Hello,

We build small assembly cells for makers of electronic and precision goods. We sell them through regional dealers, who also install and service them. For these cells we need a six-axis robot arm with a screwdriving hand, 1,500 a year. The hand picks up M2.5 socket cap screws, drives them to 0.4 N m, looks at the workpiece and reads its code.

The arm must carry 6 kg at the tool flange, hand included, and bring its wrist centre 580 mm out from the vertical axis. It should swing through 300° about that axis, at 300°/s or more, and return to a position within 0.1 mm. Arm and hand together may weigh 40 kg. When the power is cut, nothing may fall onto the work.

The arm bolts to a plate with M10 holes on a 160 mm square and two 6 mm pins, 66 mm ahead of the square's centre and 92 mm to each side. Above the plate lies the cell's deck, from 176 to 186 mm up. It closes in two halves round the arm, leaving a 180 mm hole, and no dropped screw may get through. The room under the deck is 320 mm front to back and 220 mm across, not counting plugs. We can drill the deck for one cable gland.

Some dealers will fit hands of their own. The tool flange must therefore follow ISO 9409-1-31.5-4-M5, with eight signal lines and two switched air circuits close to the wrist.

The cells are guarded and must satisfy ISO 10218-1. They stand indoors at 5 to 40 °C. The arm should reach IP40 and run its motors on 200 V. A dealer must be able to change any motor or belt on site without cutting or soldering a wire.

Regards

The designer's answer:

**What the shoulder has to hold**

I start with the reach. A wrist that only just gets to 580 mm would work there with a locked-straight elbow, where an arm loses a direction of motion. I put J2 45 mm ahead of the vertical axis, make the upper arm 310 mm and the forearm 295 mm, with the forearm's axis 30 mm above J3. Full reach is 45 + 310 + √(295² + 30²) = 651.5 mm. At 580 mm, with the wrist level with J2, the elbow is still bent by 56°.

The flange lies 80 mm beyond the wrist centre. Stretched out level, the load alone asks 6 × 9.81 × 0.685 = 40 N m of J2. I estimate the links at another 44, so J2 holds 84 N m.

A strain wave reducer suits this, because backlash would spoil the 0.1 mm. A high-torque cup unit of size 25 is rated at 87 N m. A 400 W motor gives 1.27 × 100 × 0.7 = 89 N m through its 100:1. That is enough, but only just, and the margin of 3 N m steers much of what follows.

One alternative is an upper arm overhung on one side of the turret. Drive and cables would then share one joint, and the reducer would have to be hollow. J1's hollow size 25 is rated at 63 N m, which is too little, and a high-torque one would need a belt. So the arm hangs between two ears. The drive's output is held in the left one. On the right a 6816 bearing runs on a steel trunnion with a 58 mm bore for the harness. J3 repeats this with a size 20 unit and a 6812 on a 44 mm bore.

The J2 motor lies in the arm's barrel, directly on its reducer. The 1.4 kg J3 motor could sit on the elbow's axis, but I put it 161 mm lower, in the neck, and drive J3 by belt. That saves J2 1.4 × 9.81 × 0.161 = 2.2 N m.

**Keeping the wrist short**

A J6 motor in the wrist would avoid bevel gears. It is 66 mm long, and moving the load out by that much adds 6 × 9.81 × 0.066 = 3.9 N m. J2 would then hold 88 N m and be over its rating. Both 80 W wrist motors therefore lie across the forearm. One belt drives J5. The other drives J6 through a pair of mitre gears, so tilting J5 also turns J6's input, and the controller has to cancel that.

With the load's centre 40 mm beyond the flange, the axes compare as follows:

- J2 needs 86 N m and has 87.
- J3 needs about 35 by estimate and has 38.
- J4 and J5 need a little over 6 × 9.81 × 0.12 = 7.1, and have 18 and 14.
- J6, with the load 40 mm off its axis, needs 2.4 and has 5.4.

J1 lifts nothing. At 80:1 its 375°/s takes 5,000 rpm.

**A way through for the cables**

A J1 motor on the vertical axis would need no belt, but it would close the one place where cables can twist instead of winding up. The motor stands 72 mm behind the axis in the base, and the harness rises through a 24 mm bore. J4 is hollow for the same reason: its unit is stronger than the load asks, but it takes a guide tube with a 16 mm bore.

Ten signal lines and two air hoses go this way to the forearm. A valve island there has three double valves and seven M5 ports. The hand's own leads make a 17 mm bundle, too thick for J4. They come up through the deck's gland in a sleeve outside the arm, held by five clamps with a loop between each two.

**Stopping a swinging arm**

At 375°/s, stretched out and loaded, the arm brings about 118 J to the end of J1. A dog under the turning disc meets a steel block, which slides between two urethane pads. A pad takes about 100 J and the arm's own spring about 30. Both are estimates, so a full-speed stop has to be tested. Steel meets at ±171°, so ±170° is usable.

J2 and J3 have no room for such pads. A hardened tooth on each trunnion meets a hardened plate with small buffers, which soften a slow overrun only. I estimate a full-speed blow at 1,130 N m on J2. The flanks are meant to take it, but the screws, dowels and aluminium seats behind them have still to be worked out, and the reducer must be inspected afterwards.

J2 to J4 have spring-closed brakes. J2's must hold 86 / 100 = 0.86 N m at the motor shaft.

**Castings, covers and the rest**

Six of the seven housings are hollow, with seats, bosses or posts inside. At 1,500 a year I sand cast them in A356-T6 round cores, which leave rooms that a die's steel cores could not be drawn from. The small wrist housing is cast solid and bored. Walls are mostly 5 to 9 mm, and machining is kept to seats, working faces and holes. The large bearing seats are bored 0.045% under size. Aluminium outgrows steel by about 10 millionths per degree, so at nominal size they stay tight for 45 °C above the workshop, to 65 °C. The larger ring's 0.015 mm tolerance alone can take 15 °C of that, so the bore's must be worked out.

The covers are moulded in PC-ABS V0, 2.5 mm thick, and one forearm cover fits both sides. Flat plates are laser cut. Disc, hub, shafts and flange are turned from C45, and the trunnions from 42CrMo4. Motors, reducers, belts, bearings, valves and the hand's devices are bought.

The hand carries a 0.55 N m screwdriver, a vacuum pick-up whose mouthpiece slides back 4 mm as the screw goes in, a camera with a ring light, and a code reader.

**Building and mending it**

Assembly runs from the base up. The reducer locates each of J2 and J3. The trunnion then finds its place in its bearing and is screwed tight there, so the two sides do not fight. The harness is made and tested on the bench and threaded from below, and the covers, the hand and its sleeve come last.

Belts are tightened by sliding the motor plates 3 mm. The J1 and J4 belts encircle the harness, so its sockets or plugs have to be passed through them. The J2 motor, adapter and reducer leave together through the left ear: the reducer is 96 mm across and the bore 97. The arm must be propped first. The brakes of J3 and J4 hold through their belts, so forearm and hand must be propped too before either belt is slackened or its motor taken out. The J1 motor and belt leave through the floor, once the arm is off its plate. A 4 mm gauge pin gives the zero of J1, J2 and J3 back.

**Check against the brief**

- Payload 6 kg: not shown yet. The estimate allows it, but at full stretch only with the load's centre within 40 mm of the flange. J2 then has 1 N m to spare, which has to be tested, and fast cycles there must be derated. The wrist brakes called for below take 2 N m, but at the 580 mm asked for the load's lever is 71.5 mm shorter, which saves J2 6 × 9.81 × 0.0715 = 4.2 N m. That leaves J2 about 3 N m, and J3 a little less once it carries these brakes, so both sums must be redone with weighed links before release.
- Reach 580 mm: met, 651.5.
- Swing 300° at 300°/s: met, 340° and 375°/s.
- Return within 0.1 mm: to be tested. One encoder step is far finer.
- Mass 40 kg: met, at 35.0 for the arm and 1.3 for the hand.
- Nothing falls at power loss: missed at the wrist. J5 and J6 have no brake, so a heavy hand may sink, and a screw held by vacuum can drop. Before release both wrist motors must get spring-closed brakes. J5's belt passes 15 mm behind J6's motor, so that brake must be shorter than this or the forearm wider; the two brakes ask about 2 N m more of J2, which has 1 to spare, so the load's 40 mm at full stretch must be cut and worked out again. The mouthpiece must also hold the screw's head by a spring grip, whose release has to be tested. The braked axes are to be tested.
- Screws to 0.4 N m: met for the short final tightening. The driver gives 0.3 steadily and 0.55 at its peak.
- Picking up screws, looking at the work and reading its code: to be tested.
- Foot and flange patterns: met, M10 on 160 mm with pins at 66 and 92, and M5 on 31.5.
- Deck hole: met. A rubber ring fills it, 178 mm across before its seat stretches it by 2.4.
- Room under the deck: met, 289 by 200 mm over the connectors.
- Signals and air: met, ten lines and three switched circuits.
- 200 V: met by all six motors.
- IP40, a start at 5 °C, 40 °C in continuous duty and ISO 10218-1: to be tested. The turret's 1 mm gap over the base may let in IP40's 1 mm wire, so it must first be narrowed or sealed.
- Motors and belts without cutting wires: met for the arm's own. Missed for the screwdriver, whose lead is spliced to the sleeve's cables. A plug and socket must replace the splice before release, and need room beside the turning hand. The model still lacks this plug and socket, the wrist brakes and the mouthpiece's spring grip.

Some limits remain. Beyond 158° of J3 a rolled forearm would hit the upper arm, so the controller keeps J4 at 0° or 180° there. With the hand on, J5 stays within 100°. The screwdriver can touch the elbow's sleeve stay, and paths must avoid it; this stays open until the controller bars those poses. The sleeve's J1 loop needs free deck behind the turret, which the buyer has yet to agree to. Sleeve and harness both flex tighter than is usual at the ends of travel, at about 20 mm radius, and are wearing parts. A flex test must show their life, or the loops must grow.

design.py (build123d, millimetres) builds the pieces and their assembly, and ends with product, the parts list, where each made piece names the folder of its shop programs. Its other words: bodies: what moves as one, the first standing still; joins: how the copies of a body hold; joints: a tree, each at 0 in the pose drawn; stops: copies that meet at the end of a range; couples: gears, screws, belts and cables; springs: their two ends; order: each copy with the way it comes from, and how far; show: about six seconds of the product at work; stands: false if it is held, hung or bolted down; mounted: what a wall, door or bench holds; yearly: how many are made in a year; spec: the ratings, loads, sizes and flows of such a product; drives: what moves each axis; tools: tool points with their payload; harnesses: wires and cables with their ends, holds and runs, cut to length. Part 1 of 4:

FILE: design.py
"""Each link is drawn in its own frame: origin on its joint, X forward, Y to the robot's left, Z up.
The J2 hub and the J3 and J5 belts lie under the left covers, the harness and the J6 belt under the right ones."""
import math
from functools import cache
from typing import NamedTuple

from build123d import *


# ---------------------------------------------------------------- axes
J2_HEIGHT, J2_OFFSET = 335, 45
UPPER_ARM, J4_OFFSET, FOREARM, FLANGE_FACE = 310, 30, 295, 80
POSE = {"J1": 0, "J2": 13, "J3": 108.5, "J4": 0, "J5": -31.5, "J6": 0}  # as the controller counts
TRAVEL = {"J1": (-170, 170), "J2": (-100, 135), "J3": (-119, 166), "J4": (-190, 190), "J5": (-120, 120), "J6": (-360, 360)}
# Each is the bare axis's own. Beyond 158 degrees of J3 the controller keeps J4 at 0 or 180 and the wrist bent away from the barrel; with the hand on, the cell keeps J5 within 100
ENDS = {"J1": (-171, 171), "J2": (-103, 138), "J3": (-120, 167)}  # where the stops meet, steel on steel; J5 ends on the forearm's throat
# J1 to J3 are mastered with a gauge pin, J4 with a straight edge over the tops of elbow and port panel, J5 on the throat, J6 on the flange's pin hole

BASE = Rot(0, 0, -90)
TURRET = BASE * Rot(0, 0, POSE["J1"])
ARM = TURRET * Pos(J2_OFFSET, 0, J2_HEIGHT) * Rot(0, POSE["J2"], 0)
ELBOW = ARM * Pos(0, 0, UPPER_ARM) * Rot(0, POSE["J3"] - 90, 0)
FORE = ELBOW * Pos(0, 0, J4_OFFSET) * Rot(POSE["J4"], 0, 0)
WRIST = FORE * Pos(FOREARM, 0, 0) * Rot(0, POSE["J5"], 0)
HAND = WRIST * Pos(FLANGE_FACE, 0, 0) * Rot(POSE["J6"], 0, 0)
FRAME = {"base": BASE, "turret": TURRET, "upper arm": ARM, "elbow": ELBOW, "forearm": FORE, "wrist": WRIST, "hand": HAND}

# ---------------------------------------------------------------- outside
DRAFT = math.tan(math.radians(1.5))
COVER_WALL = 2.5

FOOT, FOOT_T, FOOT_R = 200, 18, 16
BASE_H, COLUMN_R, NECK_R, BASE_WALL = 186, 88, 80, 8  # the column under the deck
BOX_BACK, BOX_Y, BOX_H = -175, 68, 142  # connector box
RING_SEAT_R, RING_R, RING_H, RING_STRETCH = 78, 89, 10, 1.2  # the rubber ring closes the hole in the cell's deck, which is left out

BARREL_R, BARREL_Y, EAR_Y, SIDE_Y, COVER_Y = 60, 71, 72, 85, 111
BOWL = [(BASE_H + 1, NECK_R, NECK_R), (200, 84, 86), (214, 89, 95), (228, 92, 102), (242, 88, 103), (256, 72, 96)]  # z, half length, half width
SCOOP_Z = 253
SCOOP = [(-110, 241), (-40, SCOOP_Z), (40, SCOOP_Z), (125, 205)]  # floor between the ears; its fall to the back lets J2 reach its stop
EAR = [(J2_OFFSET, J2_HEIGHT, BARREL_R), (-10, 240, 38), (24, 238, 35)]  # circles (x, z, r) that the outline is drawn round
EAR_COVER = [(SIDE_Y, EAR),
             (99, [(J2_OFFSET, J2_HEIGHT, 59), (-3, 250, 36), (26, 260, 31)]),
             (COVER_Y, [(J2_OFFSET, J2_HEIGHT, 47), (9, 268, 24), (25, 272, 22)])]
EAR_STUD = (42, 218)
SKIRT, SKIRT_Y, SKIRT_STEP = [(89, 180), (61, 236)], 64, 1  # the seam round the skirt under each ear is a cast step

CHEEK_R, CHEEK_Y, HUB_D, HUB_Y, SPLIT_Y = 52, 73, 102, 65, -33
CHEEK_TOP = [(0, 140, 35), (95, 245, -60), (0, UPPER_ARM, CHEEK_R), (-36, 127, 20)]
SHOULDER = [(SIDE_Y, 0), (76, 4), (68, 12), (61, 24), (55, 38), (48, 52), (40, 64)]  # y, how far the cheek's lower end has dropped
CHEEK_COVER = [(SIDE_Y, 0), (100, 1), (COVER_Y - 1, 9)]  # y, how far the outline has drawn in
NECK = [(12, -57, 57, 69), (50, -57, 52, 64), (90, -57, 45, 61), (140, -57, 40, 68), (220, -57, 38, 70)]  # z, back, front, half width
SADDLE = [(-60, 166, 0.8), (-47, 188, 0.8), (-32, 197, 0.8), (-16, 200.5, 0.8), (0, 202, 0.78), (9, 193, 0.92),
          (17, 162, 0.95), (26, 120, 0.95), (36, 80, 0.95), (46, 45, 0.95), (57, 14, 0.95)]  # x, floor of the fork, fullness; the folded forearm lies along its front
SADDLE_TOP, NECK_BLEND = 240, 6

ELBOW_Y, ELBOW_FRONT, ELBOW_BACK, ELBOW_WALL = 64, 69.5, -54, 5
ELBOW_ROWS = [(ELBOW_BACK, 61, 53, -46), (-37, 60.5, 52, -46), (-20, 60, 51, -46), (0, 58.5, 49.5, -46), (20, 56, 48, -41), (48, 52.5, 45.5, -22), (ELBOW_FRONT, 50, 44, -16)]  # x, half width, the same at the top, underside
ELBOW_TOP, ELBOW_SLOPE = 77, [(-41, 77), (ELBOW_BACK, 67)]
ELBOW_CAP = [(ELBOW_BACK, 59, 66, -45, 14), (-78, 52, 50, -44, 16), (-94, 36, 32, -43, 16)]  # x, half width, top, underside, corner

FORE_BACK, FORE_Z, FORE_Y, FORK_Y, FORE_R = 70.5, 46, 38, 33, 38
FORE_SIDE = [(FORE_BACK + 3, FORE_Z - 3, 3), (FORE_BACK + 3, 3 - FORE_Z, 3), (205, 0, 44.5), (FOREARM, 0, FORE_R), (205, 0, 44.5)]
FORE_COVER_Y, FIELD_Y, FIELD_EDGE, FIELD_FOOT = 50, 55, 4, 1.5
FIELD = [(132, 14, 16), (132, -14, 16), (FOREARM, 0, 24)]  # the raised field of a forearm cover
THROAT = [(218, 50), (240, 24), (251, 0)]  # x, z of the wall behind the wrist
THROAT_BORE, PLUG_D, PLUG_SEAT = 50, 52, 234  # the way through that wall to the J4 screws, plugged behind the drum
DRUM_R, DRUM_Y, WRIST_NECK_R, NOSE_X, NOSE_D = 36, (-32, 21), 31, 46, 65


# ---------------------------------------------------------------- planes and outlines
def up(z, x=0, y=0):
    return Plane((x, y, z), x_dir=(1, 0, 0), z_dir=(0, 0, 1))


def down(z, x=0, y=0):
    return Plane((x, y, z), x_dir=(1, 0, 0), z_dir=(0, 0, -1))


def right(y, x=0, z=0):
    """Looks to the robot's right; its own axes are X and Z."""
    return Plane((x, y, z), x_dir=(1, 0, 0), z_dir=(0, -1, 0))


def left(y, x=0, z=0):
    """Looks to the robot's left; its own axes are X and -Z."""
    return Plane((x, y, z), x_dir=(1, 0, 0), z_dir=(0, 1, 0))


def front(x, y=0, z=0):
    """Looks forward; its own axes are Y and Z."""
    return Plane((x, y, z), x_dir=(0, 1, 0), z_dir=(1, 0, 0))


def back(x, y=0, z=0):
    """Looks back; its own axes are -Y and Z."""
    return Plane((x, y, z), x_dir=(0, -1, 0), z_dir=(-1, 0, 0))


def polar(r, angle, x=0, y=0):
    return x + r * math.cos(math.radians(angle)), y + r * math.sin(math.radians(angle))


def ring(d, count, start=0):
    return [polar(d / 2, start + 360 * k / count) for k in range(count)]


def grid(dx, dy, x=0, y=0):
    return [(x + i * dx / 2, y + j * dy / 2) for i, j in ((1, 1), (-1, 1), (-1, -1), (1, -1))]


def flipped(points):
    return [(u, -v) for u, v in points]


def corners(x0, x1, y0, y1, r):
    return [(x1 - r, y1 - r, r), (x0 + r, y1 - r, r), (x0 + r, y0 + r, r), (x1 - r, y0 + r, r)]


def grown(circles, by):
    return [(x, y, r + by) for x, y, r in circles]


def outline(circles, plane=Plane.XY):
    """The band round circles (x, y, r), anticlockwise; a negative radius is a hollow."""
    normals = [math.degrees(math.atan2(b[1] - a[1], b[0] - a[0]) - math.acos((a[2] - b[2]) / math.dist(a[:2], b[:2])))
               for a, b in zip(circles, circles[1:] + circles[:1])]
    edges = []
    for k, (x, y, r) in enumerate(circles):
        start, end, after = normals[k - 1], normals[k], circles[(k + 1) % len(circles)]
        turn = (end - start) % 360 - 360 * (r < 0)
        edges += [Edge.make_three_point_arc(*(polar(r, start + turn * f, x, y) for f in (0, 0.5, 1))),
                  Edge.make_line(polar(r, end, x, y), polar(after[2], end, *after[:2]))]
    return Wire(edges).moved(plane.location)


def sector(r, middle, span):
    arc = [polar(r, middle + span * f) for f in (-0.5, 0, 0.5)]
    return Face(Wire([Edge.make_line((0, 0), arc[0]), Edge.make_three_point_arc(*arc), Edge.make_line(arc[2], (0, 0))]))


def prism(circles, plane, height):
    return Solid.extrude(Face(outline(circles, plane)), plane.z_dir * height)


def lofted(*levels, ruled=True):
    """A solid through (plane, circles) levels."""
    return Solid.make_loft([outline(circles, plane) for plane, circles in levels], ruled)


def rod(plane, d, height, at=(0, 0), draft=0.0):
    """A round that stands on the plane (or hangs under it), narrowing by draft."""
    foot = Plane(plane.from_local_coords(at), x_dir=plane.x_dir, z_dir=plane.z_dir * math.copysign(1, height))
    return Solid.make_cone(d / 2, d / 2 - draft * abs(height), abs(height), foot) if draft else Solid.make_cylinder(d / 2, abs(height), foot)


def block(x0, x1, y0, y1, z0, z1):
    return Solid.make_box(x1 - x0, y1 - y0, z1 - z0, Plane((x0, y0, z0)))


def half_section(points):
    """A face in XZ through (diameter, z), to revolve about Z."""
    return Face(Wire.make_polygon([(d / 2, 0, z) for d, z in points]))


def level(shape, axis, value):
    """The edges of a shape that lie wholly at that place along the axis."""
    return [e for e in shape.edges() if all(abs((e @ t).dot(axis.direction) - value) < 1e-3 for t in (0, 0.4, 1))]


# ---------------------------------------------------------------- drive units
class Motor(NamedTuple):
    """An AC servomotor. Its face lies on z = 0 and its shaft looks up."""
    name: str
    grams: int
    frame: float  # across the flats; round if the same as corner
    corner: float
    length: float
    pilot: float
    pcd: float
    thread: int
    shaft: float
    reach: float


class Reducer(NamedTuple):
    """A sealed strain wave unit with its crossed roller bearing. The flange stands on z = 0 and the output looks up."""
    name: str
    grams: tuple  # housing, output, wave generator
    size: int  # pitch circle in tenths of an inch
    ratio: int
    flange: tuple  # diameter, thickness
    bolts: tuple  # circle, count, thread, first angle
    body: float  # diameter above the flange
    rear: tuple  # diameter, depth under the flange
    output: tuple  # diameter, height of its face, thickness
    out_bolts: tuple
    hub: tuple  # the wave generator's diameter and bore, and its lower and upper end
    in_bolts: tuple = ()


# Motors and reducers are built to the robot maker's order: ratings and masses are those of their frame sizes, flanges and bolt circles are this arm's
MOTORS = {
    "J1": Motor("AC servomotor 200 V 400 W, 1.27 N m, flat round frame 76, absolute encoder 17 bit", 1500, 76, 76, 64, 50, 66, 4, 14, 23),
    "J2": Motor("AC servomotor 200 V 400 W, 1.27 N m, flat round frame 80, keyed shaft, 24 V brake, absolute encoder 17 bit", 2000, 80, 80, 78, 40, 54, 4, 14, 22),
    "J3": Motor("AC servomotor 200 V 200 W, 0.64 N m, frame 60, 24 V brake, absolute encoder 17 bit", 1400, 60, 78, 108, 50, 68, 4, 10, 20),
    "J4": Motor("AC servomotor 200 V 100 W, 0.32 N m, frame 40, 24 V brake, absolute encoder 17 bit", 650, 40, 53, 86, 30, 46, 3, 8, 20),
    "Wrist": Motor("AC servomotor 200 V 80 W, 0.25 N m, frame 40, absolute encoder 17 bit", 400, 40, 53, 66, 30, 46, 3, 6, 13),
}
REDUCERS = {
    "J1": Reducer("strain wave reducer, sealed hollow unit size 25, 80 to 1, 63 N m", (1428, 420, 200), 25, 80, (115, 9), (102, 12, 4, 0), 90, (90, 27.5), (76, 21, 14), (57, 12, 4, 0), (42, 29, -33.5, 20), (35.5, 6, 3, 0)),
    "J2": Reducer("strain wave reducer, sealed high-torque cup unit size 25 with Oldham hub, 100 to 1, 87 N m", (800, 430, 120), 25, 100, (96, 10), (89, 16, 4, 0), 80, (70, 3), (68, 37, 16), (47, 8, 6, 0), (24, 14, -1, 12)),
    "J3": Reducer("strain wave reducer, sealed high-torque unit size 20 with input shaft, 80 to 1, 44 N m", (640, 320, 120), 20, 80, (84, 8), (76, 12, 3, 15), 68, (58, 5), (58, 38, 16), (32, 8, 5, 22.5), (10, 0, -20, 28)),
    "J4": Reducer("strain wave reducer, sealed hollow unit size 17, 80 to 1, 22 N m", (680, 200, 120), 17, 80, (84, 7), (74, 12, 3, 15), 64, (64, 28.5), (54, 20, 13), (42, 12, 3, 15), (32, 19, -35.5, 19), (25.5, 6, 3, 0)),
    "J5": Reducer("strain wave reducer, sealed flat unit size 17, 80 to 1, 15 N m", (230, 150, 40), 17, 80, (72, 11.5), (51, 8, 3, 22.5), 0, (0, 0), (56, 18, 10), (23, 10, 3, 18), (12, 6, 2, 10)),
    "J6": Reducer("strain wave reducer, sealed flat unit size 17, 50 to 1, 11 N m", (280, 135, 45), 17, 50, (NOSE_D, 18), (55, 8, 3, 22.5), 0, (47, 5), (44, 21, 10), (12.5, 5, 4, 90), (12, 6, -4, 6)),
}
ENCODER_CAP = 14  # length of a motor's encoder end, which carries its two sockets
SHAFT_FLAT = 0.5
OUTPUT_PROUD = 3  # an output stands this far out of its housing
PILOT = 2  # depth of the recesses that centre one piece on the next
PLAY = 0.04  # a pilot is this much smaller than its recess

TOOTH_PITCH = 3  # belts and pulleys are HTD 3M, all 1 to 1; their teeth are drawn as half rounds
BELTS = {"J1": (56, 9, 72), "J3": (36, 9, 162), "J4": (40, 9, 48), "J5": (24, 6, 135), "J6": (24, 6, 90)}  # pulley teeth, belt width, centres
PULLEY_SCREW = {"J1": 4, "J3": 4, "J4": 3, "J5": 3, "J6": 3}  # a set screw, two diameters long, on the shaft's flat
PULLEY_EXTRA = 3.4  # rims and side play

J1_SEAT, DECK_T, J1_WELL_D, J1_DISC_D, TURRET_BORE = 156, 20, 143, 140, 112
J1_OUT = J1_SEAT + REDUCERS["J1"].output[1]
J1_IN = J1_SEAT + REDUCERS["J1"].hub[2]
J1_MOTOR = up(102, -BELTS["J1"][2])
J1_PLATE_T, TURRET_PCD, FLOOR_RECESS = 4, 126, 5
# J1's ends: a dog under the disc meets the lug of a block, which slides in an arc pocket of the deck between two urethane pads of 60 Shore D.
# A pad gives 15 mm under 12 kN and so takes 100 J, and the arm's own spring 30; stretched out with 6 kg at full speed the arm brings 118 J
STOP_R, STOP_W, STOP_ANGLE, STOP_SUNK, STOP_LUG, DOG_H = 64, 12, 90, 15, 9, 8.5
STOP_BLOCK_SPAN, STOP_POCKET_SPAN, STOP_PAD_H = 24, 110, 25
STOP_FLOOR = up(J1_SEAT - STOP_SUNK).rotated((0, 0, STOP_ANGLE))
# J2's and J3's ends: a tooth on the trunnion meets a urethane buffer in the flank of a plate. A hard blow presses the buffer flush,
# and the hardened flanks take it: 1130 N m at J2 and 690 at J3, from full speed with 6 kg
STOP_PLATES = {"J2": (243, 42.5, 82, 57, 50), "J3": (270, 32.5, 57, 46, 40)}  # direction from the axis; radii of inner edge, outer edge, screws and the trunnion's tooth
STOP_SPAN, STOP_T, STOP_SCREW_ANGLE = 53, 8, 12  # a stop plate's angle and thickness, and its screws' angle from the middle
BUFFER_W, BUFFER_H, BUFFERS = 3, 5, {"J2": (6, 2), "J3": (2.5, 0.5)}  # length, and how far it stands out of the flank
TOOTH_ANGLE = {axis: STOP_PLATES[axis][0] + 180 + sum(ENDS[axis]) / 2 - upright for axis, upright in (("J2", 0), ("J3", 90))}
# A trunnion has no pilot: its bearing centres it before it is screwed tight. Every fourth place of its circle is a dowel, which clocks it and takes a blow
TRUNNION_PCD, TRUNNION_PLACES, TRUNNION_PIN, TRUNNION_PIN_LENGTH, TRUNNION_FLOAT = {"J2": 69, "J3": 52}, 16, 4, 16, 0.2
# A gauge pin passes through two links at J1 = 0 (under the deck ring), J2 = 0 and J3 = 90 (under the right covers)
GAUGE_PIN, GAUGE_DEPTH, GAUGE_Z, GAUGE_AT = 4, 5, BASE_H - RING_H / 2, {"J2": polar(55, 320), "J3": polar(46, 200)}
SPOT = 1.5  # depth of a spot face in a cored wall
ARM_PIN, ARM_PIN_LENGTH, ARM_PIN_DEPTH, ARM_PINS = 6, 28, 12, [polar(44, 225), (-3, 191)]  # a dowel and a diamond pin put both halves of the upper arm on J2 and J3
KEY, KEY_LENGTH, KEY_SUNK = 5, 12, 3  # DIN 6885 A, in the J2 motor's shaft
WASHER_RINGS = {"J3": (42.5, 21, 2), "J5": (29.5, 17, 1)}  # outside, bore, thickness: they spread the output screws' load on the casting
J3_WEB, J4_WEB, J5_WEB, J4_COLLAR = 7, 6.5, 3.5, 3  # the cast walls under those screws; at J4 the guide tube's collar is the washer
PIN_PRESS = 0.02  # a pressed pin's hole is reamed this much under size
J2_SEAT, J2_ADAPTER_D, J2_ADAPTER_T = 56, 81, 5
EAR_BORE, HUB_FLANGE, HUB_PCD = 97, (112, 6), 105  # motor, adapter and reducer come out through the left ear as one, once the arm is propped and the hub is off
J2_OUT = J2_SEAT + REDUCERS["J2"].output[1]
J2_MOTOR = left(46)  # its face is bedded in sealant, which with the O-ring keeps the reducer's grease in
J2_BEARING, J3_BEARING, J5_BEARING, SHAFT_BEARING, TAIL_BEARING = (80, 100, 10), (60, 78, 10), (20, 32, 7), (6, 13, 5), (5, 11, 5)  # 6816, 6812, 6804, 686, 685
BEARING_SUNK = 0.5  # the J2 and J3 bearings lie this far under their stop plates
SHAFT_SEAT = SHAFT_BEARING[1] + PLAY / 2  # only the inner rings of the small bearings are pressed; of a shaft's outer rings one is bonded and one floats
J2_WAY, J3_WAY, J1_TUBE, J4_TUBE = 58, 44, 27, 18  # bores and tubes that the harness passes
J3_OUT = SIDE_Y - REDUCERS["J3"].output[1]
J3_MOTOR_X = -20
J3_MOTOR_Z = UPPER_ARM - math.sqrt(BELTS["J3"][2] ** 2 - J3_MOTOR_X ** 2)
J3_MOTOR, J3_PULLEY_Y, PLATE_T = left(SIDE_Y, J3_MOTOR_X, J3_MOTOR_Z), 92, 3
J4_OUT = FORE_BACK + PILOT
J4_SEAT = J4_OUT - REDUCERS["J4"].output[1]
J4_IN = J4_SEAT + REDUCERS["J4"].hub[2]
J4_MOTOR = front(0, 0, J4_OFFSET - BELTS["J4"][2])
WRIST_MOTOR_Z, WRIST_PLATE_T, WRIST_PULLEY_Y, WRIST_POST = -7, 2.5, 42, (0, 26)
J5_MOTOR, J6_MOTOR = [side(way * FORE_Y, FOREARM - math.sqrt(BELTS[axis][2] ** 2 - WRIST_MOTOR_Z ** 2), WRIST_MOTOR_Z) for side, way, axis in ((left, 1, "J5"), (right, -1, "J6"))]
J5_OUT = FORK_Y - REDUCERS["J5"].output[1]
HOLDER_FLANGE, HOLDER_LIP, J5_SPIGOT = (37, 3.5), 2, 1.5
BEVEL_MODULE, BEVEL_TEETH, BEVEL_BACK, BEVEL_SCREW, BEVEL_SHIM = 0.8, 20, 17, 11.3, 0.5  # BEVEL_BACK: mounting distance with the shim that sets the backlash
TAIL_Y, TAIL_WASHER, END_GAP = J5_OUT + 1, (6, 2.7, 0.5), 0.2  # the J5 shaft's second bearing lies in the reducer's output; the shaft ends short, so that its screw clamps
OUTER_BEARING_Y = FORE_Y + HOLDER_FLANGE[1] - HOLDER_LIP

# ---------------------------------------------------------------- flange, panels and hand
# ISO 9409-1-31.5-4-M5 tool flange
FLANGE_D, FLANGE_RECESS, FLANGE_PCD, FLANGE_PIN = 40, 20, 31.5, 5
FLANGE_T = FLANGE_FACE - NOSE_X - REDUCERS["J6"].output[1]

SOCKET_X, SOCKET_D = 177, 16
PANEL_BACK, PANEL_Y, SOCKET_FIELD = 75, 28, 52  # the panel lies flush round the ports, and the socket's field stands proud
PANEL, PANEL_T, PANEL_Z = corners(PANEL_BACK, SOCKET_X + SOCKET_FIELD / 2, -PANEL_Y, PANEL_Y, 5.5), 4, 43  # its seat and underside stay bare and earth it
PORTS, PORT_D, PORT_THREAD = [(100 + 7 * k, 11 * (k % 2)) for k in range(7)], 8, 4  # M5 ports, each shut by a plug until a hand needs it
FORE_ROOF = 38  # the valve island hangs under it on the panel's two rear screws, and its ports stand up through it
REAR_PLATE, REAR_PLATE_T = corners(-62, 62, 10, 134, 6), 2
REAR_HOLES = {"motor": (30, 41, 30), "signal": (-5, 50, SOCKET_D), "user": (-33, 50, SOCKET_D), "valve air": (-16, 28, 12), "direct air": (-38, 28, 12)}  # y, z, thread
BOARD, BOARD_Z, STANDOFF = (96, 56, 1.6), 92, 18
CELL_WINDOW, CELL_HATCH = (81, 52, 10), (101, 58)  # the cells look backward and are changed from outside, with room for a finger at each end

DRIVER_X, BRACKET_X, BRACKET_T = 43, 14, 8  # the sleeve winds on the adapter behind the bracket, and camera and reader clear the forearm at the ends of J5
BRACKET_FACE = BRACKET_X + BRACKET_T
CLAMP_Y, CLAMP_W, CLAMP_D, CLAMP_GAP, COLLAR_D, COLLAR_FLAT = 3, 20, 29, 0.6, 42, 19  # the split collar round the screwdriver's neck
STEADY_Y, STEADY_T, STEADY_D, DRIVER_NOSE_D = 94, 10, 27, 22  # the ring round its nose
CROSS_Y, CROSS_T, CROSS_SUNK, CROSS_PLAY = 27, 8, 2, 0.2  # the cross plate carries camera, light and reader, and lies in a slot of the bracket
CROSS_X = BRACKET_FACE - CROSS_SUNK
TOOL_X = CROSS_X + CROSS_T
CAMERA, CAMERA_AT, CAMERA_HOLES, READER_AT = 29, (43, 66.5), [(10, 10), (10, -10), (-6, 0)], (48, -54)
BIT_Y, LIGHT_Y, LIGHT_T, LIGHT_RIM = 212, 70, 15, 8

# ---------------------------------------------------------------- screwed joints
# Screws of drives, pulleys and the hand are class 12.9 and set with threadlocker
PITCH = {2.5: 0.45, 3: 0.5, 4: 0.7, 5: 0.8, 6: 1, 8: 1.25, 12: 1.75}
CLEARANCE = {2.5: 2.9, 3: 3.4, 4: 4.5, 5: 5.5, 6: 6.6, 8: 9}
COUNTERBORE = {2.5: 5, 3: 6, 4: 8, 5: 9.5, 6: 11}
CAP_HEAD = {2.5: (4.5, 2), 3: (5.5, 2.5), 4: (7, 3), 5: (8.5, 4), 6: (10, 5)}  # ISO 4762: head, key
BUTTON_HEAD = {3: (5.7, 1.65, 2), 4: (7.6, 2.2, 2.5), 5: (9.5, 2.75, 3)}  # ISO 7380: head, height, key
POST = (7, 28)  # tie posts
SUNK_HEAD = 2.24  # ISO 10642: head over thread


class Clip(NamedTuple):
    """A P-clip, its screw at the origin and the harness along Y."""
    d: float
    band: float
    width: float
    legs: float
    reach: float
    m: int

    @property
    def centre(self):
        return self.reach, 0, self.d / 2 + self.band


HARNESS_CLIP, SLEEVE_CLIP = Clip(13, 1.2, 10, 2.6, 14, 4), Clip(17, 2.3, 12, 2.4, 17, 5)
# The hand's sleeve is clamped on the turret, the upper arm, the elbow, the wrist and the hand, with a loop for the whole travel between each two
ELBOW_STAY_SEAT, ELBOW_STAY_T, STAY_SPACER, STAY_SPOT = 47, 4, (10, 4.3, 10), 12  # the elbow's stay passes between the forearm's sweep and the upper arm's cheek
ELBOW_STAY_Y = ELBOW_STAY_SEAT + STAY_SPACER[2]
ELBOW_STAY_SCREWS, PILLAR_AT, PILLAR = [(48, 45), (62, 56)], (131, 63.5), (8, 65, 12)  # the pillar (flats, length, threads) holds the sleeve outside the cheek
WRIST_STAY_T, WRIST_STAY_W, WRIST_STAY_Y, WRIST_STAY_ENDS, WRIST_STAY_WAY = 3, 32, 58.5, (9, 21), 49  # the wrist's stay reaches back beside the fork
NOSE_FACE, J6_SCREWS = NOSE_X + REDUCERS["J6"].flange[1], ring(*REDUCERS["J6"].bolts[:2], -REDUCERS["J6"].bolts[3])


class Bolts(NamedTuple):
    """Screws of one joint. The plane is the face that is tapped, and looks toward the heads."""
    link: str
    plane: Plane
    points: list
    m: int
    length: int
    grip: float
    kind: str = "Cap"

    @property
    def depth(self):
        return math.ceil(self.length - self.grip + 1.5 * PITCH[self.m])

    @property
    def drilled(self):
        return self.depth + 2 * PITCH[self.m]

    @property
    def piece(self):
        return "Tie post" if self.kind == "Post" else f"{self.kind} screw M{self.m}x{self.length}"


def circle_of(link, plane, pattern, length, grip, kind="Cap"):
    d, count, m, start = pattern
    return Bolts(link, plane, ring(d, count, start), m, length, grip, kind)


def motor_bolts(link, plane, motor, length, grip, kind="Button"):
    return circle_of(link, plane, (MOTORS[motor].pcd, 4, MOTORS[motor].thread, 45), length, grip, kind)


def stop_bolts(link, plane, axis):
    angle, _, _, r, _ = STOP_PLATES[axis]
    return Bolts(link, plane, [polar(r, angle + side * STOP_SCREW_ANGLE) for side in (1, -1)], 8, 20, STOP_T, "Sunk")


def trunnion_places(axis, dowels=False):
    return [at for k, at in enumerate(ring(TRUNNION_PCD[axis], TRUNNION_PLACES, TOOTH_ANGLE[axis])) if (k % 4 == 0) == dowels]


def earth_screw(link, plane, at):
    """It holds one ring terminal on a machined face that stays bare."""
    return Bolts(link, plane, [at], 4, 8, 0.8, "Button")


CENTRE = [(0, 0)]
EAR_BOSSES = [polar(56, angle) for angle in (24, 122)]
EAR_SCREWS, SKIRT_SCREWS = [(J2_OFFSET + x, J2_HEIGHT + z) for x, z in EAR_BOSSES], [(-6, 207.5), (57.5, 252)]
HUB_SCREWS = [at for at in ring(HUB_PCD, 15, 25) if all(math.dist(at, boss) > 10 for boss in EAR_BOSSES)]
TURRET_SCREWS = [polar(TURRET_PCD / 2, angle) for angle in (27, 9, -9, -27, -60, -120, -153, -171, 171, 153)]  # clear of the stop's pocket and the dog
PANEL_SCREWS = sorted(grid(40, 44, SOCKET_X))
CHEEK_SCREWS = [polar(47.5, 0, 0, UPPER_ARM), polar(47.5, 92, 0, UPPER_ARM), (-48.3, 235), (-12, 110.3), (30.5, 154)]
FORE_SCREWS = [(79, 39), (189, 38.5), *[polar(FORE_R - 5.5, angle, FOREARM) for angle in (90, 0, -90)], (189, -38.5), (79, -39)]
WRIST_PLATE_SCREWS = [(0, WRIST_MOTOR_Z + 35), (0, WRIST_MOTOR_Z - 35)]
BOLTS = {
    "J1 housing": circle_of("base", up(J1_SEAT), REDUCERS["J1"].bolts, 16, 9),
    "J1 output": circle_of("turret", up(J1_OUT), REDUCERS["J1"].out_bolts, 16, 7),
    "J1 tube": circle_of("turret", up(J1_OUT + 7), (38, 2, 3, 0), 8, 2, "Button"),
    "turret": Bolts("turret", down(BASE_H + 1), flipped(TURRET_SCREWS), 5, 16, 6.5),
    "J1 pulley": circle_of("base", down(J1_IN), REDUCERS["J1"].in_bolts, 16, 9 + PULLEY_EXTRA - PILOT),
    "J1 motor": motor_bolts("base", J1_MOTOR, "J1", 12, J1_PLATE_T, "Cap"),
    "J1 plate": Bolts("base", down(J1_MOTOR.origin.Z + J1_PLATE_T, J1_MOTOR.origin.X), grid(44, 88), 4, 12, J1_PLATE_T),
    "floor": Bolts("base", down(FLOOR_RECESS), [*ring(178, 4, 45)[::3], *ring(178, 4, 20)[1:2], *ring(178, 4, 70)[2:3], (-150, 52), (-150, -52)], 4, 8, 1.5, "Button"),
    "rear plate": Bolts("base", back(BOX_BACK), grid(112, 106, 0, 73) + grid(112, 0, 0, 73)[:2], 4, 8, REAR_PLATE_T, "Button"),
    "board": Bolts("base", front(BOX_BACK + STANDOFF, 0, BOARD_Z), grid(BOARD[0] - 9, BOARD[1] - 9), 3, 6, BOARD[2], "Button"),
    "hatch": Bolts("base", back(BOX_BACK, 0, BOARD_Z), grid(CELL_HATCH[0] - 9, 0)[:2], 3, 6, REAR_PLATE_T + 1.5, "Button"),
    "earth": earth_screw("base", front(BOX_BACK), (4, 25)),
    "turret earth": earth_screw("turret", right(-SIDE_Y), (42, 246)),
    "arm earth": earth_screw("upper arm", right(-SIDE_Y), (20, 132)),
    "elbow earth": earth_screw("elbow", back(-30), (15, 54)),
    "forearm earth": earth_screw("forearm", right(-FORE_Y), (122, -35)),
    "J2 motor": motor_bolts("upper arm", J2_MOTOR, "J2", 10, 3.5),
    "J2 housing": circle_of("upper arm", left(J2_SEAT - J2_ADAPTER_T), REDUCERS["J2"].bolts, 25, 10 + J2_ADAPTER_T),
    "J2 output": circle_of("turret", left(J2_OUT, J2_OFFSET, J2_HEIGHT), REDUCERS["J2"].out_bolts, 16, 8),
    "J2 hub": Bolts("turret", left(SIDE_Y, J2_OFFSET, J2_HEIGHT), flipped(HUB_SCREWS), 4, 16, HUB_FLANGE[1]),
    "J2 end": Bolts("upper arm", left(J2_SEAT + REDUCERS["J2"].hub[3]), CENTRE, 5, 10, 3),
    "J2 access": Bolts("turret", left(J2_OUT, J2_OFFSET, J2_HEIGHT), CENTRE, 12, 12, 0, "Set"),
    "J2 stop": stop_bolts("turret", right(-SIDE_Y, J2_OFFSET, J2_HEIGHT), "J2"),
    "support barrel": Bolts("upper arm", right(SPLIT_Y), [polar(44, a) for a in (0, 180, 270)], 5, 40, 31),
    "support neck": Bolts("upper arm", right(SPLIT_Y), [(26, 101), (-43, 92), (-22, 191)], 5, 30, 20),
    "J2 trunnion": Bolts("upper arm", right(-BARREL_Y), trunnion_places("J2"), 4, 25, 16.5),
    "zero pad": Bolts("turret", up(SCOOP_Z, 29), [(0, 11), (0, -11)], 3, 6, 3, "Button"),
    "J3 housing": circle_of("upper arm", left(SIDE_Y - 8, 0, UPPER_ARM), REDUCERS["J3"].bolts, 16, 8),
    "J3 output": circle_of("elbow", right(J3_OUT), REDUCERS["J3"].out_bolts, 20, J3_WEB + WASHER_RINGS["J3"][2]),
    "J3 stop": stop_bolts("upper arm", right(-SIDE_Y, 0, UPPER_ARM), "J3"),
    "J3 trunnion": Bolts("elbow", right(-ELBOW_Y), trunnion_places("J3"), 3, 30, 23),
    "J3 motor": motor_bolts("upper arm", J3_MOTOR, "J3", 10, PLATE_T),
    "J3 plate": Bolts("upper arm", J3_MOTOR, [(38, 16), (19, -41), (-19, -41)], 4, 10, PLATE_T),
    "J4 housing": circle_of("elbow", front(J4_SEAT, 0, J4_OFFSET), REDUCERS["J4"].bolts, 16, 7),
    "J4 output": circle_of("forearm", front(J4_OUT), REDUCERS["J4"].out_bolts, 16, J4_WEB + J4_COLLAR),
    "J4 pulley": circle_of("elbow", back(J4_IN, 0, J4_OFFSET), REDUCERS["J4"].in_bolts, 16, 9 + PULLEY_EXTRA - PILOT),
    "J4 motor": motor_bolts("elbow", J4_MOTOR, "J4", 8, PLATE_T),
    "J4 plate": Bolts("elbow", back(PLATE_T, 0, J4_MOTOR.origin.Z), [(26, -10), (-26, -10)], 5, 10, PLATE_T),
    "J5 housing": circle_of("forearm", left(FORK_Y, FOREARM), REDUCERS["J5"].bolts, 10, FORE_Y - FORK_Y),
    "J5 output": circle_of("wrist", right(J5_OUT), REDUCERS["J5"].out_bolts, 10, J5_WEB + WASHER_RINGS["J5"][2]),
    "J5 end": Bolts("forearm", right(TAIL_Y + END_GAP, FOREARM), CENTRE, 2.5, 8, END_GAP + TAIL_WASHER[2]),
    "J5 holder": circle_of("forearm", left(FORE_Y, FOREARM), (28, 3, 3, 0), 8, HOLDER_FLANGE[1], "Sunk"),
    "J6 holder": circle_of("forearm", right(-FORE_Y, FOREARM), (28, 3, 3, 0), 8, HOLDER_FLANGE[1], "Sunk"),
    "J5 motor": motor_bolts("forearm", J5_MOTOR, "Wrist", 8, WRIST_PLATE_T),
    "J6 motor": motor_bolts("forearm", J6_MOTOR, "Wrist", 8, WRIST_PLATE_T),
    "J5 plate": Bolts("forearm", J5_MOTOR, WRIST_PLATE_SCREWS, 3, 8, WRIST_PLATE_T, "Button"),
    "J6 plate": Bolts("forearm", J6_MOTOR, flipped(WRIST_PLATE_SCREWS), 3, 8, WRIST_PLATE_T, "Button"),
    "J6 housing": Bolts("wrist", front(NOSE_X), J6_SCREWS[2:], 3, 20, 14),
    "wrist stay": Bolts("wrist", front(NOSE_X), J6_SCREWS[:2], 3, 30, NOSE_FACE - NOSE_X + WRIST_STAY_T),
    "J6 output": circle_of("hand", front(-FLANGE_T), REDUCERS["J6"].out_bolts, 8, 3),
    "J6 end": Bolts("wrist", front(NOSE_X + REDUCERS["J6"].hub[3]), CENTRE, 2.5, 8, 2),
    "J6 access": Bolts("hand", front(-FLANGE_T), CENTRE, 6, 6, 0, "Set"),
    "grease plug": Bolts("wrist", up(DRUM_R), CENTRE, 4, 8, 0, "Set"),
    "right ear cover": Bolts("turret", right(-SIDE_Y), EAR_SCREWS, 4, 16, 10),
    "right ear cover skirt": Bolts("turret", right(-SIDE_Y), SKIRT_SCREWS, 4, 10, 4),
    "left ear cover": Bolts("turret", left(SIDE_Y), flipped(EAR_SCREWS), 4, 16, 10),
    "left ear cover skirt": Bolts("turret", left(SIDE_Y), flipped(SKIRT_SCREWS), 4, 10, 4),
    "right cheek cover": Bolts("upper arm", right(-SIDE_Y), CHEEK_SCREWS, 4, 16, 10),
    "left cheek cover": Bolts("upper arm", left(SIDE_Y), flipped(CHEEK_SCREWS), 4, 16, 10),
    "elbow cover": Bolts("elbow", back(ELBOW_BACK), [(49, 57), (-49, 57), (-50, -36), (50, -36)], 3, 10, 4),
    "right forearm cover": Bolts("forearm", right(-FORE_Y), FORE_SCREWS, 3, 10, 6),
    "left forearm cover": Bolts("forearm", left(FORE_Y), FORE_SCREWS, 3, 10, 6),
    "panel": Bolts("forearm", up(PANEL_Z), PANEL_SCREWS[2:], 4, 10, PANEL_T, "Button"),
    "island": Bolts("forearm", up(FORE_ROOF), PANEL_SCREWS[:2], 4, 16, PANEL_Z + PANEL_T - FORE_ROOF, "Button"),
    "top plug": Bolts("elbow", up(ELBOW_TOP, 32), CENTRE, 8, 10, 1.5, "Set"),  # an M8 eyebolt takes its place for lifting, with J2 at -25 and J3 at 115
    "bracket": circle_of("hand", front(0), (FLANGE_PCD, 4, 5, 45), 25, BRACKET_FACE - 5),
    "saddle": Bolts("hand", front(BRACKET_FACE, CLAMP_Y), [(0, 9.5), (0, -9.5)], 4, 10, 3),
    "clamp": Bolts("hand", front(DRIVER_X - CLAMP_GAP / 2, CLAMP_Y), [(0, 17.5), (0, -17.5)], 3, 16, 9),
    "steady": Bolts("hand", back(BRACKET_FACE, STEADY_Y + STEADY_T / 2), [(0, 8.5), (0, -8.5)], 3, 10, 4.5),
    "cross plate": Bolts("hand", front(CROSS_X), grid(30, 38, (CROSS_Y + LIGHT_Y) / 2), 4, 10, 4),
    "camera": Bolts("hand", back(TOOL_X, *CAMERA_AT), [(-y, z) for y, z in CAMERA_HOLES], 3, 10, 4.5),
    "light": Bolts("hand", left(LIGHT_Y, TOOL_X + CAMERA / 2, CAMERA_AT[1]), grid(0, 40, -(CAMERA + CROSS_T) / 2)[1:3], 3, 20, LIGHT_T, "Button"),
    "reader": Bolts("hand", back(TOOL_X, *READER_AT), grid(20, 28), 3, 10, 4.5),
    "user plugs": Bolts("elbow", up(ELBOW_TOP), [(63, 36), (63, -36)], 3, 3, 0, "Set"),
    "base clip": Bolts("base", down(40), [(0, 38)], 4, 8, HARNESS_CLIP.legs, "Button"),
    "ear clip": Bolts("turret", right(-SIDE_Y), [(-4, 278)], 4, 20, STOP_T + HARNESS_CLIP.legs),
    "cheek clip": Bolts("upper arm", right(-SIDE_Y), [(20, 176)], 4, 8, HARNESS_CLIP.legs, "Button"),
    "elbow post": Bolts("elbow", back(-30), [(45, 30)], 4, 6, 0, "Post"),
    "forearm post": Bolts("forearm", left(-FORE_Y, J6_MOTOR.origin.X, WRIST_MOTOR_Z + WRIST_POST[1]), [(WRIST_POST[0], 0)], 4, 6, 0, "Post"),
    "turret clamp": Bolts("turret", Plane(Rot(0, 0, -30) * back(-93.8, 10, 230).location), CENTRE, 5, 12, SLEEVE_CLIP.legs, "Button"),
    "arm clamp": Bolts("upper arm", back(-54.6, 77, 195), CENTRE, 5, 12, SLEEVE_CLIP.legs, "Button"),
    "elbow stay": Bolts("elbow", left(ELBOW_STAY_SEAT), [(x, -z) for x, z in ELBOW_STAY_SCREWS], 4, 20, STAY_SPACER[2] + ELBOW_STAY_T),
    "pillar": Bolts("elbow", right(ELBOW_STAY_Y + ELBOW_STAY_T, *PILLAR_AT), CENTRE, 5, 12, ELBOW_STAY_T, "Sunk"),
    "elbow clamp": Bolts("elbow", left(ELBOW_STAY_Y + ELBOW_STAY_T + PILLAR[1], *PILLAR_AT), CENTRE, 5, 12, SLEEVE_CLIP.legs, "Button"),
    "wrist clamp": Bolts("wrist", left(WRIST_STAY_Y + WRIST_STAY_T, 16, 10), CENTRE, 5, 8, SLEEVE_CLIP.legs, "Button"),
    "hand clamp": Bolts("hand", back(CROSS_X, CAMERA_AT[0], 55), CENTRE, 5, 10, SLEEVE_CLIP.legs, "Button"),
}
LINK_EARTHS = [joint for joint in BOLTS if joint.endswith(" earth")]


def tapped(bolts, plane=None):
    """The tapped holes of a joint, to subtract."""
    return [rod(plane or bolts.plane, d, -depth, at) for at in bolts.points for d, depth in ((bolts.m, bolts.depth), (bolts.m - PITCH[bolts.m], bolts.drilled))]


def threaded(bolts, depth, plane=None):
    """Holes of a joint that are tapped right through."""
    return [rod(plane or bolts.plane, bolts.m, -depth, at) for at in bolts.points]


def cleared(bolts, plane=None, sunk=0):
    """The clearance holes of a joint, counterbored by sunk."""
    plane = plane or bolts.plane
    holes = [rod(plane, CLEARANCE[bolts.m], bolts.grip, at) for at in bolts.points]
    return holes + [rod(plane.offset(bolts.grip), COUNTERBORE[bolts.m], sunk, at) for at in bolts.points if sunk]


LEAD_IN = 0.5


def bore(plane, *steps):
    """A stepped bore under a face, (diameter, depth) from the mouth in, with a lead-in."""
    points, top = [(0, 0), (steps[0][0] + 2 * LEAD_IN, 0)], LEAD_IN
    for d, depth in steps:
        points += [(d, -top), (d, -depth)]
        top = depth
    return Solid.revolve(half_section(points + [(0, -top)]), 360, Axis.Z).moved(plane.location)


def bearing_seat(bearing, sunk=0):
    """Diameter and depth of the seat of a C3 bearing's outer ring, which goes into the warmed casting and stays tight to 65 C."""
    return round(bearing[1] * (1 - 0.00045), 3), bearing[2] + sunk


# Machined seats of the castings: the face, then (diameter, depth) from the mouth in
SEATS = {
    "J1": (up(BASE_H), (J1_WELL_D, BASE_H - J1_SEAT), (REDUCERS["J1"].rear[0], BASE_H - J1_SEAT + DECK_T)),
    "turret foot": (down(BASE_H + 1), (TURRET_BORE, 5)),
    "J2 hub": (left(SIDE_Y, J2_OFFSET, J2_HEIGHT), (EAR_BORE, SIDE_Y - EAR_Y)),
    "J2 bearing": (right(-SIDE_Y, J2_OFFSET, J2_HEIGHT), bearing_seat(J2_BEARING, BEARING_SUNK), (EAR_BORE, SIDE_Y - EAR_Y)),
    "J2": (left(BARREL_Y), (REDUCERS["J2"].flange[0] + 1, BARREL_Y - J2_SEAT + J2_ADAPTER_T), (J2_ADAPTER_D, 36)),
    "J2 trunnion": (right(-BARREL_Y), (J2_WAY, 9)),
    "J3": (left(SIDE_Y, 0, UPPER_ARM), (REDUCERS["J3"].flange[0] + 1, REDUCERS["J3"].flange[1]), (REDUCERS["J3"].body, SIDE_Y - HUB_Y)),
    "J3 bearing": (right(-SIDE_Y, 0, UPPER_ARM), bearing_seat(J3_BEARING, BEARING_SUNK), (J3_BEARING[1] - 4, SIDE_Y - HUB_Y)),
    "J3 output": (left(ELBOW_Y), (REDUCERS["J3"].body + 2, ELBOW_Y - J3_OUT - PILOT), (REDUCERS["J3"].output[0], ELBOW_Y - J3_OUT)),
    "J3 trunnion": (right(-ELBOW_Y), (J3_WAY, 10)),
    "J4": (front(ELBOW_FRONT, 0, J4_OFFSET), (REDUCERS["J4"].flange[0] + 1, ELBOW_FRONT - J4_SEAT), (REDUCERS["J4"].rear[0], 26.5)),
    "J4 output": (back(FORE_BACK), (REDUCERS["J4"].output[0], PILOT), (J4_TUBE, PILOT + J4_WEB + 2 * SPOT)),
    "J5 holder": (left(FORE_Y, FOREARM), (J5_BEARING[0], FORE_Y - FORK_Y)),
    "J6 holder": (right(-FORE_Y, FOREARM), (J5_BEARING[0], FORE_Y - FORK_Y)),
    "J5 output": (left(DRUM_Y[1]), (REDUCERS["J5"].output[0], DRUM_Y[1] - J5_OUT)),
    "J5 bearing": (right(DRUM_Y[0]), bearing_seat(J5_BEARING), (30, J5_OUT - J5_WEB - DRUM_Y[0])),
    "J6": (front(NOSE_X), REDUCERS["J6"].rear, (SHAFT_SEAT, NOSE_X - BEVEL_BACK), (11, NOSE_X - 12)),
}
TRUNNION_WALL = {axis: SEATS[f"{axis} trunnion"][1][1] for axis in TRUNNION_PCD}


PRY_NOTCH = (8, 0.6)  # lets a blade under a cover and clears its gate mark
PRY_AT = {"elbow cover": (0, ELBOW_ROWS[0][3]), "left forearm cover": (FORE_BACK, 0), "right forearm cover": (FORE_BACK, 0),
          "right ear cover": (EAR[1][0] - EAR[1][2], EAR[1][1]), "left ear cover": (EAR[1][0] - EAR[1][2], -EAR[1][1]),
          "right cheek cover": (0, CHEEK_TOP[0][1] - CHEEK_TOP[0][2]), "left cheek cover": (0, CHEEK_TOP[0][2] - CHEEK_TOP[0][1])}


def pry_notch(joint):
    return rod(BOLTS[joint].plane, PRY_NOTCH[0], -PRY_NOTCH[1], PRY_AT[joint])


def gauge_hole(plane, at=(0, 0)):
    return [rod(plane, GAUGE_PIN, -GAUGE_DEPTH, at), rod(plane, GAUGE_PIN - 0.2, -GAUGE_DEPTH - 1, at)]


def trunnion_holes(axis):
    """The holes in the face that a trunnion stands on: for its screws and dowels, and for the gauge pin."""
    bolts, wall = BOLTS[f"{axis} trunnion"], TRUNNION_WALL[axis]
    dowels = [rod(bolts.plane, TRUNNION_PIN - PIN_PRESS, -wall, at) for at in trunnion_places(axis, dowels=True)]
    return threaded(bolts, wall) + dowels + gauge_hole(bolts.plane, GAUGE_AT[axis])


# ---------------------------------------------------------------- the skin that castings and covers are cut from
def box_outline(z, wall=0):
    return grown(corners(BOX_BACK - 20, 0, -BOX_Y, BOX_Y, 14), -wall - z * DRAFT)


@cache
def base_skin(stock=0):
    foot = corners(-FOOT / 2, FOOT / 2, -FOOT / 2, FOOT / 2, FOOT_R)
    with BuildPart() as box:
        add(lofted((up(FOOT_T / 2), box_outline(FOOT_T / 2)), (up(BOX_H), box_outline(BOX_H))))
        fillet(level(box.part, Axis.Z, BOX_H), 8)
    with BuildPart() as skin:
        add(lofted((up(-stock), grown(foot, stock * DRAFT)), (up(FOOT_T), grown(foot, -FOOT_T * DRAFT))))
        add(rod(up(FOOT_T), 2 * COLUMN_R, BASE_H - FOOT_T + stock, draft=(COLUMN_R - NECK_R) / (BASE_H - FOOT_T)))
        fillet(level(skin.part, Axis.Z, FOOT_T), 4)
        add(box.part)
        add(lofted((up(-stock), box_outline(-stock)), (up(FOOT_T / 2), box_outline(FOOT_T / 2))))
        split(bisect_by=front(BOX_BACK - stock))
    return skin.part


@cache
def ear_gap(stock=0):
    """The room between the turret's ears."""
    with BuildPart() as gap:
        with BuildSketch(right(0)) as side:
            Polygon(*SCOOP, (SCOOP[-1][0], 410), (SCOOP[0][0], 410), align=None)
            fillet(side.vertices().sort_by(Axis.X)[2:4], 60)
        extrude(amount=EAR_Y - stock, both=True)
        fillet([e for y in (EAR_Y - stock, stock - EAR_Y) for e in level(gap.part, Axis.Y, y) if e.bounding_box().max.Z < SCOOP_Z + 1], 8)
    return gap.part


@cache
def turret_blank(stock=0):
    with BuildPart() as blank:
        for z, x, y in BOWL:
            with BuildSketch(up(z)):
                Ellipse(x, y + 1e-3)
        bowl = loft()
        with BuildSketch(right(-SKIRT_Y)) as skirt:
            Polygon(*SKIRT, *[(-x, z) for x, z in SKIRT[::-1]], align=None)
        outboard = extrude(skirt.sketch, COVER_Y - SKIRT_Y, mode=Mode.PRIVATE)
        for side, way in ((outboard, 1), (outboard.mirror(Plane.XZ), -1)):
            add(side - Pos(0, way * SKIRT_STEP) * bowl, mode=Mode.SUBTRACT)
        add(lofted(*[(right(y), grown(EAR, (SIDE_Y - abs(y)) * DRAFT)) for y in (-SIDE_Y - 10, 0, SIDE_Y + 10)]))
        add(block(-200, 200, -SIDE_Y - stock, SIDE_Y + stock, 0, 500), mode=Mode.INTERSECT)
    return blank.part

@cache
def turret_skin(stock=0):
    with BuildPart() as skin:
        add(turret_blank(stock))
        add(ear_gap(), mode=Mode.SUBTRACT)
        fillet(skin.edges().filter_by(GeomType.BSPLINE).sort_by(Axis.X)[-1], 8)  # the scoop's lip
    return skin.part


def fork_section(x, floor, fullness):
    """The U between the upper arm's cheeks at x; fullness is 0.55 for a round one and 1 for a square one."""
    y, knee = CHEEK_Y + abs(x) * DRAFT, SADDLE_TOP - (SADDLE_TOP - floor) * fullness
    halves = [Edge.make_bezier((x, s * y, SADDLE_TOP), (x, s * y, knee), (x, s * y * fullness, floor), (x, 0, floor)) for s in (1, -1)]
    return Wire([*halves, *Wire.make_polygon([(x, -y, SADDLE_TOP), (x, -y, 400), (x, y, 400), (x, y, SADDLE_TOP)], close=False).edges()])


def neck_loft():
    return lofted(*[(up(z), [(x1 - 27, y - 28, 27), (0, y - 30, 30), (x0 + 22, y - 23, 22), (x0 + 22, 23 - y, 22), (0, 30 - y, 30), (x1 - 27, 28 - y, 27)])
                    for z, x0, x1, y in NECK], ruled=False)


@cache
def cheek():
    """The left cheek, whose lower end flares into the neck."""
    (x0, z0, r0), *upper, (x1, z1, r1) = CHEEK_TOP
    return lofted(*[(right(y), [(x0, z0 - drop, r0), *upper, (x1, z1 - drop, r1)]) for y, drop in SHOULDER], ruled=False)


@cache
def upper_arm_skin():
    with BuildPart() as skin:
        add(neck_loft())
        add(cheek())
        add(cheek().mirror(Plane.XZ))
        for way in (1, -1):
            add(Solid.make_loft([fork_section(*row) for row in SADDLE if way * row[0] >= 0]), mode=Mode.SUBTRACT)
        add(rod(right(BARREL_Y), 2 * BARREL_R, 2 * BARREL_Y))
        fillet(skin.edges(Select.NEW).filter_by(GeomType.BSPLINE), NECK_BLEND)
        for side in (right(SIDE_Y - 2, 0, UPPER_ARM), left(2 - SIDE_Y, 0, UPPER_ARM)):
            add(rod(side, HUB_D, SIDE_Y - 2 - HUB_Y))
    return skin.part


def elbow_section(half, top_half, under, wall=0):
    side = [(half - 14, under + 13, 13), (half - 12, 0, 12), (half - 41.5, 36, 40), (top_half - 5, ELBOW_TOP - 7, 7)]
    return grown(side + [(-y, z, r) for y, z, r in side[::-1]], -wall)


@cache
def elbow_skin():
    (x0, z0), (x1, z1) = ELBOW_SLOPE
    with BuildPart() as skin:
        add(lofted(*[(front(x), elbow_section(*row)) for x, *row in ELBOW_ROWS], ruled=False))
        with BuildSketch(right(0)):
            Polygon((2 * x0 - x1, 2 * z0 - z1), (2 * x1 - x0, 2 * z0 - z1), (2 * x1 - x0, 2 * z1 - z0), align=None)
        extrude(amount=ELBOW_Y, both=True, mode=Mode.SUBTRACT)
        add(rod(right(ELBOW_Y), HUB_D, 2 * ELBOW_Y))
    return skin.part


@cache
def wrist_gap(stock=0):
    """The room between the forearm's cheeks."""
    with BuildPart() as gap:
        with BuildSketch(right(0)):
            with BuildLine():
                Spline(*THROAT, *flipped(THROAT[-2::-1]))
                Polyline(flipped(THROAT)[0], (350, -THROAT[0][1]), (350, THROAT[0][1]), THROAT[0])
            make_face()
        extrude(amount=FORK_Y - stock, both=True)
        fillet(gap.edges().filter_by(GeomType.BSPLINE), 4)
    return gap.part


def shell_body(facing, levels, wall=0):
    """A cover's outside through (place, circles) at rim, shoulder and face, its creases rounded; with wall, the room in it."""
    way = math.copysign(wall, levels[0][0] - levels[-1][0])
    rim, shoulder, face = [(place + way * sink, grown(circles, -wall * shrink)) for (place, circles), sink, shrink in zip(levels, (0, 0.45, 1), (1, 1, 0.5))]
    flat = (face[0], grown(face[1], -3))
    blends = [(1, 0, 0, 0), (0.75, 0.25, 0, 0), (0.5, 0.5, 0, 0), (0.27, 0.73, 0, 0), (0.06, 0.885, 0.055, 0), (0, 0.78, 0.22, 0),
              (0, 0.58, 0.42, 0), (0, 0.38, 0.62, 0), (0, 0.19, 0.81, 0), (0, 0.055, 0.725, 0.22), (0, 0, 0.1, 0.9)]
    def mixed(weights):
        rows = list(zip(weights, (rim, shoulder, face, flat)))
        return facing(sum(w * place for w, (place, _) in rows)), [[sum(w * c[k][i] for w, (_, c) in rows) for i in range(3)] for k in range(len(rim[1]))]
    return lofted(*map(mixed, blends), ruled=False)


@cache
def ear_cover_body(wall=0):
    return shell_body(right, [(-y, circles) for y, circles in EAR_COVER], wall)


@cache
def cheek_cover_body(wall=0):
    return shell_body(right, [(-y, grown(CHEEK_TOP, -inset)) for y, inset in CHEEK_COVER], wall)


@cache
def elbow_cover_body(wall=0):
    return shell_body(back, [(x, corners(-y, y, z0, z1, r)) for x, y, z1, z0, r in ELBOW_CAP], wall)


@cache
def forearm_cover_body(wall=0):
    def rim(inset):
        x, z = FORE_BACK + 5 + inset / 8, FORE_Z - 5 - inset
        return [(x, z, 5), (x, -z, 5), *grown(FORE_SIDE[2:], -inset)]
    with BuildPart() as body:
        add(lofted(*[(right(-y), grown(rim(inset), -wall)) for y, inset in ((FORE_Y, 0), (43 - 0.3 * wall, 2), (47.5 - 0.7 * wall, 6), (FORE_COVER_Y - wall, 12))], ruled=False))
        add(lofted((right(wall + 1 - FORE_COVER_Y), grown(FIELD, -wall / 2)), (right(wall - FIELD_Y), grown(FIELD, -4 - wall / 2))))
        fillet(level(body.part, Axis.Y, wall - FIELD_Y), FIELD_EDGE - wall)
        fillet(body.faces().filter_by(Plane.XZ).sort_by(Axis.Y)[1].inner_wires()[0].edges(), FIELD_FOOT)
    return body.part


# ---------------------------------------------------------------- castings
FOOT_BOLTS, FOOT_PINS = grid(160, 160), [(66, 92), (66, -92)]  # M10 bolts and two 6 H7 pins
FOOT_HOLE, BOLT_SEAT, FOOT_PIN = 12, (22, 2), 6
REAR_WINDOW = corners(-50, 50, 18, 124, 5)


def stop_arc(width, span, corner):
    """A stretch of the J1 stop's track, about X."""
    arc = (sector(STOP_R + width / 2, 0, span) - Face(Wire.make_circle(STOP_R - width / 2))).face()
    return arc.fillet_2d(corner, arc.vertices())


def stop_pocket():
    return STOP_FLOOR * stop_arc(STOP_W + 2, STOP_POCKET_SPAN, 5.5)


def floor_outline(inset=0):
    x, y = BOX_BACK + 4, BOX_Y - 4
    return grown([(0, 0, 95), (-79.5, y + 12, -12), (x + 12, y - 12, 12), (x + 12, 12 - y, 12), (-79.5, -y - 12, -12)], -inset)


@cache
def base_room():
    roof, deck, plate = BOX_H - BASE_WALL, J1_SEAT - DECK_T, BOLTS["J1 plate"]
    with BuildPart() as room:
        add(rod(up(-5), 2 * (COLUMN_R - BASE_WALL), deck + 5, draft=(COLUMN_R - NECK_R) / (BASE_H - FOOT_T)))
        fillet(level(room.part, Axis.Z, deck), 4)
        add(lofted((up(-5), box_outline(-5, BASE_WALL)), (up(roof), box_outline(roof, BASE_WALL))))
        split(bisect_by=front(BOX_BACK + 10))
        add(prism(REAR_WINDOW, front(BOX_BACK - 5), 20))
        add([rod(plate.plane, 14, -45, at) for at in plate.points], mode=Mode.SUBTRACT)  # posts of the motor plate
        for x, y in BOLTS["floor"].points[-2:]:  # lugs of the floor cover
            add(prism(corners(x - 7, x + 7, *sorted((y * 0.87, y * 1.3)), 6), up(-6), 24), mode=Mode.SUBTRACT)
        (x, y), = BOLTS["base clip"].points
        add(prism(corners(x - 9, x + 9, y - 8, y + 48, 6), BOLTS["base clip"].plane, -12), mode=Mode.SUBTRACT)  # ledge of the harness clip
    return room.part


def make_base():
    with BuildPart() as base:
        add(base_skin())
        add(base_room(), mode=Mode.SUBTRACT)
        add(bore(*SEATS["J1"]), mode=Mode.SUBTRACT)
        with BuildSketch(up(BASE_H)):  # seat of the rubber ring
            Circle(COLUMN_R)
            Circle(RING_SEAT_R, mode=Mode.SUBTRACT)
        extrude(amount=-RING_H, mode=Mode.SUBTRACT)
        add(prism(floor_outline(), up(0), FLOOR_RECESS), mode=Mode.SUBTRACT)
        with Locations(up(FOOT_T)):
            with Locations(*FOOT_BOLTS):
                CounterBoreHole(FOOT_HOLE / 2, BOLT_SEAT[0] / 2, BOLT_SEAT[1], FOOT_T)
            with Locations(*FOOT_PINS):
                Hole(FOOT_PIN / 2, FOOT_T)
        with Locations(up(J1_SEAT)), Locations(*TURRET_SCREWS):  # ways for the driver
            Hole(5, DECK_T + 1)
        extrude(stop_pocket(), STOP_SUNK, dir=(0, 0, 1), mode=Mode.SUBTRACT)
        add(rod(front(0, 0, GAUGE_Z), GAUGE_PIN, NECK_R), mode=Mode.SUBTRACT)
        for joint in ("J1 housing", "J1 plate", "floor", "rear plate", "base clip"):
            add(tapped(BOLTS[joint]), mode=Mode.SUBTRACT)
    return base.part


EAR_WINDOW = corners(-30, 32, 214, 244, 13)
CLAMP_SEAT, CLAMP_WALL = 32, 8  # the flat under the sleeve's clamp, and the wall there
TURRET_ROOM = [(203, 78, 78), (216, 83, 88), (230, 84, 95), (247, 76, 95)]


@cache
def turret_room():
    with BuildPart() as room:
        for z, x, y in TURRET_ROOM:
            with BuildSketch(up(z)):
                Ellipse(x, y + 1e-3)
        loft()
        with BuildSketch(right(0)):
            Polygon(*[(x - 2, z - 7) for x, z in SCOOP], (SCOOP[0][0], 190), align=None)
        extrude(amount=SIDE_Y - 11, both=True, mode=Mode.INTERSECT)
        add(rod(up(BASE_H - 5), TURRET_BORE - 6, 30))
        add(prism(EAR_WINDOW, right(SIDE_Y + 5), 2 * SIDE_Y + 10))
    return room.part


def make_turret():
    with BuildPart() as turret:
        add(turret_skin())
        add(turret_room(), mode=Mode.SUBTRACT)
        for seat in ("turret foot", "J2 hub", "J2 bearing"):
            add(bore(*SEATS[seat]), mode=Mode.SUBTRACT)
        for joint in ("J2 hub", "J2 stop", "ear clip"):
            add(threaded(BOLTS[joint], SIDE_Y - EAR_Y), mode=Mode.SUBTRACT)
        add(rod(SEATS["J2 bearing"][0], GAUGE_PIN, EAR_Y - SIDE_Y, GAUGE_AT["J2"]), mode=Mode.SUBTRACT)
        add(threaded(BOLTS["zero pad"], 8) + threaded(BOLTS["turret clamp"], CLAMP_WALL) + [rod(BOLTS["turret clamp"].plane, CLAMP_SEAT, 2 * SPOT)], mode=Mode.SUBTRACT)
        for joint in ("turret", "right ear cover", "left ear cover", "right ear cover skirt", "left ear cover skirt", "turret earth"):
            add(tapped(BOLTS[joint]), mode=Mode.SUBTRACT)
        add([pry_notch(f"{side} ear cover") for side in ("right", "left")], mode=Mode.SUBTRACT)
    return turret.part


ARM_PIN_SLIP = ARM_PIN + 0.01
MOTOR_WINDOW = corners(J3_MOTOR_X - 31.2, J3_MOTOR_X + 31.2, J3_MOTOR_Z - 33, J3_MOTOR_Z + 33, 9.5)
NECK_ROOM = [(20, -48, 48, 60), (55, -49, 38, 56), (90, -49, 28.5, 55), (125, -47, 20, 57)]
